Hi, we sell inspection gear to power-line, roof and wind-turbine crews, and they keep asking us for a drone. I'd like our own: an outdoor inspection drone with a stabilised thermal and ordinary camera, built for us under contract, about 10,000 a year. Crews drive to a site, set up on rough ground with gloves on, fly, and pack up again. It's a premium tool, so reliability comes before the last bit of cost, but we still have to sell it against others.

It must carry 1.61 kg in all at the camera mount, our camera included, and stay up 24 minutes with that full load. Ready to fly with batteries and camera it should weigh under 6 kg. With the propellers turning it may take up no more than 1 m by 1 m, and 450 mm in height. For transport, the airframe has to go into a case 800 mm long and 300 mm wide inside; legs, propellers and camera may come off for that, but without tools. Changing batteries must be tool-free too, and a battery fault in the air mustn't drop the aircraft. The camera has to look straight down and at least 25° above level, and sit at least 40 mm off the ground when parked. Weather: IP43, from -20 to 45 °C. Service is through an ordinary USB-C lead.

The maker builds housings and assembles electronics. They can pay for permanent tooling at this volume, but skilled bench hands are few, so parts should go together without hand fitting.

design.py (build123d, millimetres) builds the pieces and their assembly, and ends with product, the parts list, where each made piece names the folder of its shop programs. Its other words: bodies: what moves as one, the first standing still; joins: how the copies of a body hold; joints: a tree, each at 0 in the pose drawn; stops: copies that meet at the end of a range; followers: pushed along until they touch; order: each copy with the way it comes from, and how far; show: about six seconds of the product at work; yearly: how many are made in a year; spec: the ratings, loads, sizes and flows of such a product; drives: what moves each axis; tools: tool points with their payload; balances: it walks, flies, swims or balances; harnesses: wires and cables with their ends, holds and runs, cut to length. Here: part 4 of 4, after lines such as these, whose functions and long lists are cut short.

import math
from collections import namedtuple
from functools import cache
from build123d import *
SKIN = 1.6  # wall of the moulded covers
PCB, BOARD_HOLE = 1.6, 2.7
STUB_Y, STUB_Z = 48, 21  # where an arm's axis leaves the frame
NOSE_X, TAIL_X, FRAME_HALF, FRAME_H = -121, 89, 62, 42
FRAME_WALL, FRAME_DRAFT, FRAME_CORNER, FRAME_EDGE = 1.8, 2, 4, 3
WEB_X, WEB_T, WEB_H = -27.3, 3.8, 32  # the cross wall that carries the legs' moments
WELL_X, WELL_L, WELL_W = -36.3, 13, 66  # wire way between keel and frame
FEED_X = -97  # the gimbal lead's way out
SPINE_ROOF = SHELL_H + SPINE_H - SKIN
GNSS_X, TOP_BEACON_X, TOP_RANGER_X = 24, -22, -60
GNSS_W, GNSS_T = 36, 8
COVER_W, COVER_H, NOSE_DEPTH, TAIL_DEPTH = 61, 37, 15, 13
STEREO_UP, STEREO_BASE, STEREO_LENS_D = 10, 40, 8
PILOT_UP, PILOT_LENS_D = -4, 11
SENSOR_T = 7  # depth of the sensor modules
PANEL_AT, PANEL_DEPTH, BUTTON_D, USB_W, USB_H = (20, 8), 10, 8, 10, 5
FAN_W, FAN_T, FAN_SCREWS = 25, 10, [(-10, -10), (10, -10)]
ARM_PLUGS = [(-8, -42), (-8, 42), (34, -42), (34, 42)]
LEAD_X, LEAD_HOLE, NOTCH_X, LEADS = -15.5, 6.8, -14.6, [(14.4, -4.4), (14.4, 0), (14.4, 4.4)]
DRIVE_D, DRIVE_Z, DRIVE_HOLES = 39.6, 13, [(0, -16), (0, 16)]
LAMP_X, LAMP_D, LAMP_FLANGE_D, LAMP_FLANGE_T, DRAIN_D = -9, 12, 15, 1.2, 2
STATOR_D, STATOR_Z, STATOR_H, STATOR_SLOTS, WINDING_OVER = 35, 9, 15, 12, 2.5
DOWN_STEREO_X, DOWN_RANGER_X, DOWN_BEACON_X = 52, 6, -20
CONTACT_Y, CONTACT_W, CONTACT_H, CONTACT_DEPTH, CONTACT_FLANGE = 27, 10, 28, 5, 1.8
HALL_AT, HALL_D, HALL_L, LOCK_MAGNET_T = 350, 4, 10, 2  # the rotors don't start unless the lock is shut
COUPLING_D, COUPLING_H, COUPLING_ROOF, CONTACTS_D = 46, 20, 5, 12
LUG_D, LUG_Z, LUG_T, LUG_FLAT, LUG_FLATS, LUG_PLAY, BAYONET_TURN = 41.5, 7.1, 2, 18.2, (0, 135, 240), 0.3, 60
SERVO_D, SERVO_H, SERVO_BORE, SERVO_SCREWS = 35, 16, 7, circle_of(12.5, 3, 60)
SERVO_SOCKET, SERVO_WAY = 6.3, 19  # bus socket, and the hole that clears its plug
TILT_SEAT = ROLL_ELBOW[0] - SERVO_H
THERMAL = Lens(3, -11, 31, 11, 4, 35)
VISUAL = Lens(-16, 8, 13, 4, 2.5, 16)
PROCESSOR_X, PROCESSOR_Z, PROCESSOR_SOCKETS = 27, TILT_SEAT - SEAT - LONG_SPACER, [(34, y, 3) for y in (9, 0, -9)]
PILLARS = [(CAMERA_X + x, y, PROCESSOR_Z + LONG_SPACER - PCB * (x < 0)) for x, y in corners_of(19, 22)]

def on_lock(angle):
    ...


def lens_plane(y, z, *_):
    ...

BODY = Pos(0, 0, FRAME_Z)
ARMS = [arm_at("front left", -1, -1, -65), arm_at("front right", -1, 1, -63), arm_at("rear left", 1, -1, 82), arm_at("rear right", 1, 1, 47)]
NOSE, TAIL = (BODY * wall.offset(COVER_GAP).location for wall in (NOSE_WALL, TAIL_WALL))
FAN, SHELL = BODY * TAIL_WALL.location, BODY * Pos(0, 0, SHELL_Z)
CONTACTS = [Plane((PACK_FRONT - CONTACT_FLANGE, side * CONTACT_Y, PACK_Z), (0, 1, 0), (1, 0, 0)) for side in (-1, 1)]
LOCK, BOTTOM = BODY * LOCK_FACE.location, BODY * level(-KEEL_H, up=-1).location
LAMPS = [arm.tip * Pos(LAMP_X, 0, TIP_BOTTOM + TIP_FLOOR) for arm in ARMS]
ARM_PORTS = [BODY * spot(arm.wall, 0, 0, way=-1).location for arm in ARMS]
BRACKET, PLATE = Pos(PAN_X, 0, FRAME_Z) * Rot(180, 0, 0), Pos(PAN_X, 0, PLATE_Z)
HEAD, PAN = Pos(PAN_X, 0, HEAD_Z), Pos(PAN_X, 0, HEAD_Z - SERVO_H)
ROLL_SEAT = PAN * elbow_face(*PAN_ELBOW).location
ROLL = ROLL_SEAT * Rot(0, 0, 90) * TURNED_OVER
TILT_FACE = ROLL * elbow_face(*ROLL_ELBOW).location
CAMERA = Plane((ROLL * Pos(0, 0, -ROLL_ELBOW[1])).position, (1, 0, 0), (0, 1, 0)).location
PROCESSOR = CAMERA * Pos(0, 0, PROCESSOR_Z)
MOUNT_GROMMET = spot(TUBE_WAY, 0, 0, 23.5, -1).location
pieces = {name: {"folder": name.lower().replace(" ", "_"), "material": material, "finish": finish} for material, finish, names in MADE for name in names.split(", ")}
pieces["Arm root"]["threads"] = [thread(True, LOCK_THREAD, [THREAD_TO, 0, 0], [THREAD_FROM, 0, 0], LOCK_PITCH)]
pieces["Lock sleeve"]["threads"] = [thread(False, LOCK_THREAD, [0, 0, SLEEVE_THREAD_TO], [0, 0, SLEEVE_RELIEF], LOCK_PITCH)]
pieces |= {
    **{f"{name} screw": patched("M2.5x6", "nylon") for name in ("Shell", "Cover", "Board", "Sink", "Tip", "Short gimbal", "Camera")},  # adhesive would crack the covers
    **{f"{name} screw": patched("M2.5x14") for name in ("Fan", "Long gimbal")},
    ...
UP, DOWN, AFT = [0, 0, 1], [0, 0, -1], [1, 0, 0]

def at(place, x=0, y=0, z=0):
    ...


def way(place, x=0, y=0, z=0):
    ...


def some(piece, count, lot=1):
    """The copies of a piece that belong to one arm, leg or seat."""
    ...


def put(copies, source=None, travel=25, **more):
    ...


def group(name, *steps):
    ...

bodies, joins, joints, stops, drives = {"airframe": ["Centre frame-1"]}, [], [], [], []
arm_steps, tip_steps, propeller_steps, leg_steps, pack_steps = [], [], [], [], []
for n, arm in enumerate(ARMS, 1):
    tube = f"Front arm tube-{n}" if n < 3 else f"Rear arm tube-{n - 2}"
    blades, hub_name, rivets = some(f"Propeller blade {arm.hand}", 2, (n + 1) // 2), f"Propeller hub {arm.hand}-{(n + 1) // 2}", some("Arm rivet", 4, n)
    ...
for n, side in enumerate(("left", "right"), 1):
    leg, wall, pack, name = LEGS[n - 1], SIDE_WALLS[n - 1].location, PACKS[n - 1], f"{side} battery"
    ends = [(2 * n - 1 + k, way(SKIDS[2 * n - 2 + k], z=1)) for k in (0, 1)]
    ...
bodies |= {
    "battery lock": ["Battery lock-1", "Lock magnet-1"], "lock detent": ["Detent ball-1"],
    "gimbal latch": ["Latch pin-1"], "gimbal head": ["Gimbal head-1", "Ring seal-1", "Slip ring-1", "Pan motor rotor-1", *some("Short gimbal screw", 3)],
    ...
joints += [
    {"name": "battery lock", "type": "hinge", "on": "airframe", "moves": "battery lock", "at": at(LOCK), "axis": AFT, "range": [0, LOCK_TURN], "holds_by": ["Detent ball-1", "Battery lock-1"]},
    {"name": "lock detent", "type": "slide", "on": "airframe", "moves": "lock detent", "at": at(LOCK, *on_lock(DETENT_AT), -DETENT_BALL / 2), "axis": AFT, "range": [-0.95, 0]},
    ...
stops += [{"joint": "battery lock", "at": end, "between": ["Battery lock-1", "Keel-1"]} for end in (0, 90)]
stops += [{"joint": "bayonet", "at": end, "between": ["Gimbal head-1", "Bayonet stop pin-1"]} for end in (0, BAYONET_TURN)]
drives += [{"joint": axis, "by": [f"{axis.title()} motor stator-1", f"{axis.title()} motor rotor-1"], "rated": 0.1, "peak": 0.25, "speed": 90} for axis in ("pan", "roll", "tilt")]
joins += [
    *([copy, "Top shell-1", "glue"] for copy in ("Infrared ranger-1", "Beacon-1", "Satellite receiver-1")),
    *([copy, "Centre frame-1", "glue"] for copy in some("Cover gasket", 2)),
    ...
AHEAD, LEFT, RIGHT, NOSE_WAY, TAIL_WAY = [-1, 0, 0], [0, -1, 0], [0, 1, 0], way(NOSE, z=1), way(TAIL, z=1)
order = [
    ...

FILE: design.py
    group("tail", put("Tail cover-1"), put("Outlet mesh-1", way(TAIL, z=-1)), put(["Power button-1", "Service socket-1"], TAIL_WAY), put("Button nut-1", way(TAIL, z=-1))),
    put("@tail", TAIL_WAY), put(some("Cover screw", 2, 2), TAIL_WAY),
    group("bottom", put("Bottom cover-1"), put(["Stereo camera-2", "Infrared ranger-2", "Beacon-2"], UP)), put("@bottom", DOWN), put(some("Bottom screw", 3), DOWN),
    group("bracket", put("Gimbal bracket-1"), put(some("Damper", 4), DOWN), put(some("Damper pin", 4), UP, 40)), put("@bracket", DOWN), put(some("Bracket screw", 2), DOWN),
    group("damper plate", put("Gimbal socket-1"), put(["Gimbal contacts-1", "Bayonet stop pin-1"], UP), put("Damper plate-1", UP), put(some("Plate screw", 3), UP), put("Lead grommet-5", UP)),
    put("@damper plate", DOWN), put(some("Damper bush", 4), DOWN), put(some("Damper washer", 4), DOWN),
    put("Shell gasket-1", UP), group("top", put("Top shell-1"), put(["Infrared ranger-1", "Beacon-1", "Satellite receiver-1"], DOWN, 35)),
    put("@top", UP), put(some("Shell screw", 4), UP), *leg_steps,
    group("camera", put("Camera shell-1"), put("Visual camera-1", AHEAD), put(["Tilt motor stator-1", "Tilt motor rotor-1"], RIGHT),
          put(some("Short gimbal screw", 3, 4), LEFT, 60), put(some("Long camera spacer", 4), LEFT, 60)),
    group("gimbal", put("Gimbal head-1"), put("Ring seal-1", UP), put(["Pan motor stator-1", "Pan motor rotor-1"], DOWN), put(some("Short gimbal screw", 3), UP),
          put(["Slip ring-1", "Slip ring rotor-1"], UP, 45), put("Pan arm-1", DOWN), put(some("Long gimbal screw", 3), DOWN),
          put("Roll stop pin-1", AHEAD), put(["Roll motor stator-1", "Roll motor rotor-1"], AHEAD), put(some("Short gimbal screw", 3, 2), AFT),
          put("Roll arm-1", AHEAD), put(some("Long gimbal screw", 3, 2), AHEAD), put("@camera", LEFT), put(some("Short gimbal screw", 3, 3), RIGHT),
          put("Blanking plug-1", DOWN), put("Blanking plug-2", path=[[-5, 0, 0], [0, 0, -50]]),
          put("Pan arm cover-1", AFT), put("Roll arm cover-1", RIGHT), put("Thermal camera-1", AHEAD, 45), put("Video processor-1", LEFT),
          put(some("Short camera spacer", 4), LEFT), put("Camera gasket-1", LEFT), put("Camera cover-1", LEFT), put(some("Camera screw", 4), LEFT), put("Card cap-1", LEFT)),
    put("@gimbal", DOWN, turn={"at": at(HEAD), "axis": UP, "angle": BAYONET_TURN}), put(["Latch body-1", "Latch pin-1"], path=[[0, 0, 14], [-60, 0, 0]]),
    *propeller_steps, *pack_steps,
    group("lock", put("Battery lock-1"), put("Lock magnet-1", AHEAD)), put("@lock", AFT), put("Lock wave washer-1", AFT), put("Lock screw-1", AFT)]

# ---------------------------------------------------------------- wiring
#
# Rails
#   22.8 V: two packs, each with its own fuse and switch, through ideal diodes on the power board, which are never bridged, as the rotors coast instead of braking;
#     28 A in hover and 36 A at the take-off limit, which one pack's leads bear alone; 104 A for seconds at peak torque, from both packs only; a 25 A fuse for each arm
#   12 V, 3 A: converter on the power board, through a 3 A resettable fuse and the slip ring; gimbal servos and camera take 1.9 A, each by its own pair
#   5 V, 3 A: converter on the power board, for core board, and through a resettable fuse each for cameras, sensors, beacons and fan
#   5 V, 3 A: a second converter for the flight controller alone, which the first backs up
#   3.3 V: regulators on the flight controller and on each drive board
# Loads
#   Rotor motors: sensorless drive board under each motor, 16.5 A, and 26 A for seconds; "motor" leads, with supply and throttle in the "arm" harness
#   Pan, roll and tilt servos with their encoders and drivers: CAN from the flight controller; "Gimbal feed" and "Gimbal"
#   Cameras: USB ports of the core board. Rangers and satellite receiver: serial ports of the flight controller
#   Inertial board: SPI of the flight controller. Lock sensor: one of its inputs
#   Fan and beacons: low-side switches of the flight controller. Arm lamps: a low-side switch on each drive board
#   Power button: an input of the flight controller, and wakes the packs; each pack opens its switch only on a checked command over its own data wire

FINE, USB = "AWG28 PTFE", [("+5V_{}", "red", 0.2), ("{}_DM", "white", 0), ("{}_DP", "green", 0), ("GND", "black", 0.2)]


def board(name, ref, kind="J", **more):
    return {"board": name if name[-1].isdigit() else f"{name}-1", "ref": f"{kind}{ref}", "keyed": "numbered label", **more}


def end(copy, by, place, out=-1, **more):
    """A socket or lead at a place's origin: it faces along the place's z, and its pins stand along x."""
    return {"on": copy, "by": by, "at": at(place), "out": way(place, z=out), "row": way(place, 1), **({"keyed": "numbered label"} if by != "lead" else {}), **more}


def hold(place, **how):
    return {"at": at(place), "along": way(place, 1), **how}


def lay(place, *points):
    return [at(place, *point) for point in points]


def leads(a, b, cores, size=FINE, first=(1, 1), name=""):
    """Wires from pin to pin in turn; each core is net, colour and amps."""
    return [[net.format(name), f"{a}.{first[0] + k}", f"{b}.{first[1] + k}", f"{size} {colour}", amps] for k, (net, colour, amps) in enumerate(cores)]


def cable(name, after, a, b, length, points, wires, frame=BODY):
    return {"name": name, "after": after, "ends": {"a": a, "b": b}, "runs": [{"via": ["a", length, *lay(frame, *points), "b"], "cover": "twisted"}], "wires": wires}


def sensor_pair(name, after, ref, n, ranger, beacon, fork, runs, port):
    """A ranger and a beacon on one plug of the flight controller."""
    return {"name": name, "after": after, "holds": {"fork": fork}, "runs": runs,
            "ends": {"plug": board("Flight controller", ref), "ranger": end(f"Infrared ranger-{n}", "JST SH 4", ranger), "beacon": end(f"Beacon-{n}", "JST SH 2", beacon)},
            "wires": leads("plug", "ranger", [("+5V_{}", "red", 0.1), ("{}_TX", "yellow", 0), ("{}_RX", "blue", 0), ("GND", "black", 0.1)], name=port)
            + leads("plug", "beacon", [("+5V_{}", "orange", 0.1), ("BEACON", "grey", 0.1)], first=(5, 1), name=port)}


def on_web(y, **more):
    """Thin leads are taped down where they cross the frame's cross wall."""
    return hold(BODY * Pos(WEB_X, y, WEB_H + 1.2), by="tape", on="Centre frame-1", **more)


QUARTER, UPRIGHT = Rot(0, 0, 90), Rot(0, 90, 0)
harnesses = []
for n, arm in enumerate(ARMS, 1):
    side, (x, y), front = (-1) ** n, ARM_PLUGS[n - 1], n < 3
    trunk, power, signal = (203, 125, 140) if front else (222, 66, 62)
    # motor and arm leads are soldered to the drive board before it goes in; the arm's plugs go on once its wires are through the frame
    inboard = {"after": "@core", "fitted_in_place": True}
    harnesses += [
        {"name": f"{arm.name} motor", "after": f"Drive thermal pad-{n}",
         "ends": {"motor": end(f"Motor stator-{n}", "lead", arm.motor * Pos(LEAD_X, 0, STATOR_Z - WINDING_OVER) * QUARTER, pitch=1), "drive": board(f"Drive board-{n}", 2, out=DOWN)},
         "runs": [["motor", 72, *lay(arm.tip, (NOTCH_X - 3, 0, DRIVE_Z), (-8, 0, 3), (6, 0, -4)), "drive"]],
         "wires": leads("motor", "drive", [("U", "yellow", 16.5), ("V", "red", 16.5), ("W", "black", 16.5)], "AWG14 PTFE")},
        {"name": f"{arm.name} arm", "after": f"Drive thermal pad-{n}",
         "ends": {"power": board("Power board", n + 2, **inboard), "signal": board("Flight controller", n, **inboard),
                  "radio": board("Core board", n + 6, exit=AHEAD if front else AFT, after="@core"),
                  "supply": board(f"Drive board-{n}", 1, out=DOWN), "control": board(f"Drive board-{n}", 3, out=DOWN), "antenna": board(f"Antenna board-{n}", 1, exit=way(arm.tip, y=1))},
         "holds": {"stub": hold(ARM_PORTS[n - 1] * Pos(0, 0, FRAME_WALL / 2) * UPRIGHT, by=f"Arm grommet-{n}", after=f"@{arm.name} arm"),
                   "mount": hold(arm.tip * MOUNT_GROMMET * Pos(0, 0, 1.5) * UPRIGHT, by=f"Mount grommet-{n}"), **({} if front else {"web": on_web(side * 50, after="@core")})},
         "runs": [{"via": ["stub", trunk, at(arm.hinge), "mount"], "cover": "braid"},
                  ["power", power, *lay(BODY, *([(x - 20, y, 46), (-70, side * 32, 34)] if front else [(x + 12, y - side * 4, 44)])), "stub"],
                  ["signal", signal, *lay(BODY, *([(-10, side * 30, 44), (-70, side * 26, 36)] if front else [(50, side * 26, 42)])), "stub"],
                  ["radio", *([32] if front else [50, "web", 105, at(BODY, 40, side * 48, 24)]), "stub"],
                  ["mount", 58, *lay(arm.tip, (-6, -4, -9), (7, -10, -6)), "supply"], ["mount", 55, *lay(arm.tip, (-10, -3, -13), (-16, -9, -10)), "control"],
                  ["mount", 85, *lay(arm.tip, (-10, 10, -14), (2, 9, -8), (8, 14, 0)), "antenna"]],
         "wires": [[f"ARM{n}>VBAT", "power.2", "supply.1", "AWG14 PTFE red", 15.4], ["GND", "power.1", "supply.2", "AWG14 PTFE black", 15.4],
                   *leads("signal", "control", [(f"THROTTLE{n}>THROTTLE", "white", 0), ("TELEMETRY", "blue", 0), ("GND", "black", 0)])],
         "cables": [{"kind": "coax 1.13", "d": 1.13, "from": "radio", "to": "antenna", "amps": 0.1}]},
        cable(f"{arm.name} lamp", "@core", board(f"Drive board-{n}", 4), end(f"Arm lamp-{n}", "lead", LAMPS[n - 1] * Pos(0, 0, LAMP_FLANGE_T + PCB), 1), 60,
              [(4, -4, -15), (1, -9, -3)], leads("a", "b", [("+3V3", "red", 0.1), ("LAMP", "black", 0.1)]), arm.tip)]

for n, face in enumerate(CONTACTS, 1):
    side, back = (-1) ** n, BODY * face.offset(-CONTACT_DEPTH).location * QUARTER
    harnesses.append({
        "name": f"Pack {n}", "after": "@keel",  # the loops let the power board be soldered before it goes in
        "ends": {"socket": end(f"Battery socket-{n}", "lead", back, pitch=5), "power": board("Power board", n, "BT", out=UP), "data": board("Power board", n + 8, out=UP)},
        "runs": [["socket", 138, *lay(BODY, (WELL_X - 2, side * 24, 1), (WEB_X, side * 18, WEB_H + 11)), "power"],
                 ["socket", 130, *lay(BODY, (WELL_X, side * 14, 1), (WEB_X, side * 10, WEB_H + 6)), "data"]],
        # one pack serves both sides, turned over, so the two sockets' poles lie opposite ways round
        "wires": [[f"PACK{n}", f"socket.{2 + side}", "power.1", "AWG10 PTFE red", 36], ["GND", f"socket.{2 - side}", "power.2", "AWG10 PTFE black", 36],
                  *leads("socket", "data", [(f"DATA{n}", "white", 0)], first=(2, 1))]})


def pair(kind, d, a, b, cores, first):
    """A data cable from pin to pin in turn."""
    return {"kind": kind, "d": d, "from": a, "to": b, "cores": [[net, str(first[0] + k), str(first[1] + k), colour, amps] for k, (net, colour, amps) in enumerate(cores)]}


def can_pair(a, b, *first):
    return pair("2x0.05 twisted pair, high-flex robot cable", 1.2, a, b, CAN, first)


def video_pair(a, b, *first):
    return pair("3x0.05 screened USB micro twinax, high-flex robot cable", 1, a, b, [("VIDEO_DM", "white", 0), ("VIDEO_DP", "green", 0), ("GND", "grey", 0)], first)


def payload(amps):
    return [("PAYLOAD", "red", amps), ("GND", "black", amps)]


CAN, GIMBAL_LOADS = [("CANH", "yellow", 0), ("CANL", "blue", 0)], ("pan", "roll", "tilt", "camera")
SERVO_PLUG, SENSOR_BACK = Pos(SERVO_SOCKET, 0, 0) * QUARTER, Pos(0, 0, -SENSOR_T)
harnesses += [
    cable("Controller supply", "Flight controller-1", board("Power board", 7), board("Flight controller", 5), 48, [(17, -40, 38)],
          leads("a", "b", [("+5V_FC", "orange", 0.2), ("+5V", "red", 0.4), ("+5V", "red", 0.4), ("DATA1", "white", 0), ("DATA2", "grey", 0), ("RETURN1", "green", 0),
                           ("RETURN2", "blue", 0), ("VOLTS", "yellow", 0), ("GND", "black", 0.4), ("GND", "black", 0.4)])),
    cable("Inertial unit", "Flight controller-1", board("Flight controller", 13), board("Inertial board", 1), 85, [(42, -2, 42), (62, 6, 36)],
          leads("a", "b", [("GND", "black", 0.01), ("CS2", "grey", 0), ("MOSI", "green", 0), ("MISO", "blue", 0), ("SCK", "yellow", 0), ("CS1", "white", 0),
                           ("+3V3", "red", 0.01)], "AWG30 silicone")),
    {"name": "Lock sensor", "after": "Flight controller-1",
     "ends": {"plug": board("Flight controller", 14, fitted_in_place=True), "sensor": end("Lock sensor-1", "lead", LOCK * Pos(*on_lock(HALL_AT), -HALL_L - 0.2))},
     "holds": {"web": on_web(1), "wall": hold(BODY * Pos(-5, 13.3, -55), by="tape", on="Keel-1")},
     "wires": leads("plug", "sensor", [("LOCK_SUPPLY", "red", 0.01), ("LOCK", "white", 0), ("GND", "black", 0.01)]),
     "runs": [{"via": ["plug", 40, "web", 120, *lay(BODY, (WELL_X + 2, 1, 1), (-32, 10, -40)), "wall", 92, "sensor"], "cover": "twisted"}]},
    cable("Core supply", "@core", board("Power board", 8), board("Core board", 1), 105, [(2, 34, 34), (WEB_X, 30, WEB_H + 5)],
          leads("a", "b", [("+5V", "red", 0.6)] * 3 + [("GND", "black", 0.6)] * 3)),
    cable("Core link", "@core", board("Flight controller", 7), board("Core board", 2), 75, [(-14, -8, 44), (-44, -12, 38)],
          leads("a", "b", [("CORE_TX", "white", 0), ("CORE_RX", "green", 0), ("GND", "black", 0), *CAN, ("GND", "black", 0)])),
    cable("Forward cameras", "@core", board("Core board", 4), end("Stereo camera-1", "JST SH 4", NOSE * Pos(0, STEREO_UP, NOSE_DEPTH - SKIN) * SENSOR_BACK), 75,
          [(-94, -16, 28), (-108, -14, 36), (NOSE_X, 0, 28)], leads("a", "b", USB, name="STEREO")),
    cable("Pilot camera", "@core", board("Core board", 5), end("Pilot camera-1", "JST SH 4", NOSE * Pos(0, PILOT_UP, NOSE_DEPTH - SKIN) * SENSOR_BACK), 75,
          [(-96, 14, 34), (NOSE_X, 0, 17)], leads("a", "b", USB, name="PILOT")),
    {"name": "Downward cameras", "after": "@core",
     "ends": {"plug": board("Core board", 3), "camera": end("Stereo camera-2", "JST SH 4", BOTTOM * Pos(DOWN_STEREO_X, 0, 0) * SENSOR_BACK)},
     "holds": {"wall": hold(BODY * Pos(-5, -13.3, -55), by="tape", on="Keel-1")}, "wires": leads("plug", "camera", USB, name="DOWN"),
     "runs": [{"via": ["plug", 120, *lay(BODY, (WELL_X - 1, -3, 1), (-32, -8, -40)), "wall", 100, at(BODY, 35, -3, -40), "camera"], "cover": "twisted"}]},
    cable("Satellite receiver", "@core", board("Flight controller", 10), end("Satellite receiver-1", "JST SH 6", SHELL * Pos(GNSS_X, 0, SPINE_ROOF - GNSS_T)), 70,
          [(46, -10, 46), (30, -12, 42)], leads("a", "b", [("+5V_GNSS", "red", 0.1), ("GNSS_TX", "white", 0), ("GNSS_RX", "green", 0), ("SCL", "yellow", 0), ("SDA", "blue", 0), ("GND", "black", 0.1)])),
    cable("Fan", "Fan-1", board("Flight controller", 12, fitted_in_place=True), end("Fan-1", "lead", FAN * Pos(-FAN_W / 2, 0, 3) * UPRIGHT), 70,
          [(60, -8, 40), (TAIL_X, -PANEL_AT[0], STUB_Z + PANEL_AT[1])], leads("a", "b", [("+5V_FAN", "red", 0.12), ("FAN", "black", 0.12)])),
    cable("Power button", "@tail", board("Flight controller", 9, fitted_in_place=True), end("Power button-1", "lead", TAIL * Pos(-PANEL_AT[0], PANEL_AT[1], TAIL_DEPTH - PANEL_DEPTH)), 50,
          [(64, -16, 40)], leads("a", "b", [("BUTTON", "white", 0), ("GND", "black", 0)])),
    cable("Service port", "@tail", board("Flight controller", 11, fitted_in_place=True), end("Service socket-1", "lead", TAIL * Pos(*PANEL_AT, TAIL_DEPTH - PANEL_DEPTH)), 50,
          [(64, 16, 40)], leads("a", "b", USB[1:], first=(2, 1), name="USB")),
    *(cable(name, f"{name}-1", end(f"{name}-1", "JST SH 4", CAMERA * lens_plane(*lens).offset(lens.seat - lens.length).location),
            end("Video processor-1", "JST SH 4", PROCESSOR * Pos(socket), 1), length, points, leads("a", "b", USB, name="IMAGE"), CAMERA)
      for name, lens, socket, length, points in (("Thermal camera", THERMAL, PROCESSOR_SOCKETS[1], 70, [(20, 0, -6), (26, -6, 12)]),
                                                 ("Visual camera", VISUAL, PROCESSOR_SOCKETS[2], 85, [(4, -18, 6), (24, -14, 10)]))),
    sensor_pair("Top sensors", "@core", 6, 1, *(SHELL * Pos(x, 0, SPINE_ROOF) * SENSOR_BACK for x in (TOP_RANGER_X, TOP_BEACON_X)), hold(BODY * Pos(0, 16, 50)),
                [["plug", 40, "fork"], ["fork", 80, at(BODY, -45, 10, 42), "ranger"], ["fork", 45, at(BODY, -20, 8, 46), "beacon"]], "UP"),
    sensor_pair("Bottom sensors", "@core", 8, 2, *(BOTTOM * Pos(x, 0, 0) * SENSOR_BACK for x in (DOWN_RANGER_X, DOWN_BEACON_X)), hold(BODY * Pos(WELL_X, 5, -20) * UPRIGHT),
                [["plug", 95, *lay(BODY, (WEB_X, 6, WEB_H + 7), (WELL_X, 5, 1)), "fork"], ["fork", 90, at(BODY, -5, 6, -45), "ranger"], ["fork", 80, at(BODY, -30, 8, -55), "beacon"]], "DOWN"),
    {"name": "Gimbal feed", "after": "@damper plate",
     "ends": {"supply": board("Power board", 11, fitted_in_place=True), "plug": board("Core board", 6, fitted_in_place=True), "contacts": end("Gimbal contacts-1", "lead", PLATE, 1, pitch=0.6)},
     "holds": {"web": on_web(38), "fork": hold(BODY * Pos(FEED_X, 0, 15) * UPRIGHT), "grommet": hold(BODY * Pos(FEED_X, 0, 1) * UPRIGHT, by="Feed grommet-1")},
     "runs": [{"via": ["supply", 72, at(BODY, 4, 34, 44), "web", 100, *lay(BODY, (-50, 28, 42), (-88, 8, 36)), "fork"], "cover": "twisted"}, ["plug", 32, at(BODY, -90, 0, 27), "fork"],
              {"via": ["fork", 13, "grommet", 83, at(PLATE, 20, 0, 30), "contacts"], "cover": "braid"}],
     "wires": leads("supply", "contacts", payload(1.92), "AWG24 PTFE"), "cables": [video_pair("plug", "contacts", 1, 3), can_pair("plug", "contacts", 4, 6)]},
    {"name": "Gimbal", "after": "Short gimbal screw-7",
     "ends": {"ring": end("Slip ring rotor-1", "lead", PAN * QUARTER, pitch=0.4), "pan": end("Pan motor stator-1", "JST SH 6", PAN * SERVO_PLUG, fitted_in_place=True),
              "roll": end("Roll motor stator-1", "JST SH 6", ROLL_SEAT * SERVO_PLUG, fitted_in_place=True),
              "tilt": end("Tilt motor stator-1", "JST SH 6", CAMERA * Pos(0, 0, TILT_SEAT) * Rot(0, 0, 180) * SERVO_PLUG, fitted_in_place=True),
              "camera": end("Video processor-1", "JST SH 8", PROCESSOR * Pos(PROCESSOR_SOCKETS[0]), 1, fitted_in_place=True)},
     "holds": {"fork": hold(PAN * Pos(27, 0, -5.4)), "shoulder": hold(PAN * Pos(36, 0, -5.8), by="glue", on="Pan arm-1"),
               "elbow": hold(PAN * Pos(66.6, 0, -52) * UPRIGHT, by="glue", on="Pan arm-1"),
               "wrist": hold(ROLL * Pos(22, 0, -6.2), by="glue", on="Roll arm-1"), "post": hold(CAMERA * Pos(PILLARS[0][0], PILLARS[0][1] - 4.4, -2), by="tape", on="Long camera spacer-1")},
     "runs": [["ring", 34, at(PAN, 7, 5, -6.5), "fork", 9, "shoulder", 66, at(PAN, 57, 0, -15), "elbow", 76, *lay(ROLL, (0, 0, SERVO_H + 2), (0, 0, 0)), "wrist",
               140, at(ROLL, 40, 0, -36), *lay(TILT_FACE, (0, 0, -1), (0, 0, SERVO_H + 3)), "post", 48, at(CAMERA, 42, 14, 4), "camera"],
              ["pan", 24, at(PAN, 14, -2, -6.5), "fork"], ["elbow", 22, "roll"], ["tilt", 65, "post"]],
     "wires": [wire for k, load in enumerate(GIMBAL_LOADS) for wire in leads("ring", load, payload(0.5), "AWG28 silicone", (2 * k + 1, 1))],
     "cables": [can_pair("ring", "pan", 9, 3), *(can_pair(a, b, 5, 3) for a, b in zip(GIMBAL_LOADS, GIMBAL_LOADS[1:])), video_pair("ring", "camera", 11, 5)]}]


def spin(turns):
    return {f"{arm.name} rotor": 360 * turns for arm in ARMS}


product = {
    "name": "Industrial inspection quadcopter drone with gimbal camera",
    "yearly": 10000,
    "pieces": pieces, "bodies": bodies, "joins": joins, "joints": joints, "stops": stops, "drives": drives, "order": order, "harnesses": harnesses,
    "tools": [{"on": "Gimbal socket-1", "at": at(PLATE, z=-COUPLING_H), "payload_kg": 1.61}],  # the drawn gimbal camera is part of this
    "followers": [{"joint": "lock detent", "between": ["Detent ball-1", "Battery lock-1"], "toward": 1}],
    "balances": True,  # it flies
    "show": [{"move": spin(2), "seconds": 1, "steady": True},
             {"move": {**spin(6), "pan": 110, "tilt": -45}, "seconds": 1.4, "steady": True},
             {"move": {**spin(12), "pan": -110, "tilt": -90, "roll": 25}, "seconds": 2, "steady": True},
             {"move": {**spin(15), "pan": -30, "tilt": 20, "roll": -35}, "seconds": 1, "steady": True},
             {"move": {**spin(18), "pan": 0, "tilt": 0, "roll": 0}, "seconds": 1, "steady": True}],
    "spec": {"grams": 5160, "volts": 22.8, "watts": 650, "run_hours": 0.4, "ip": 43, "use": "outdoor", "celsius": [-20, 45], "rpm": 4500,
             "hot": dict.fromkeys(some("Battery cells", 2), 45)},  # a foil inside each pack warms its cells in frost
}
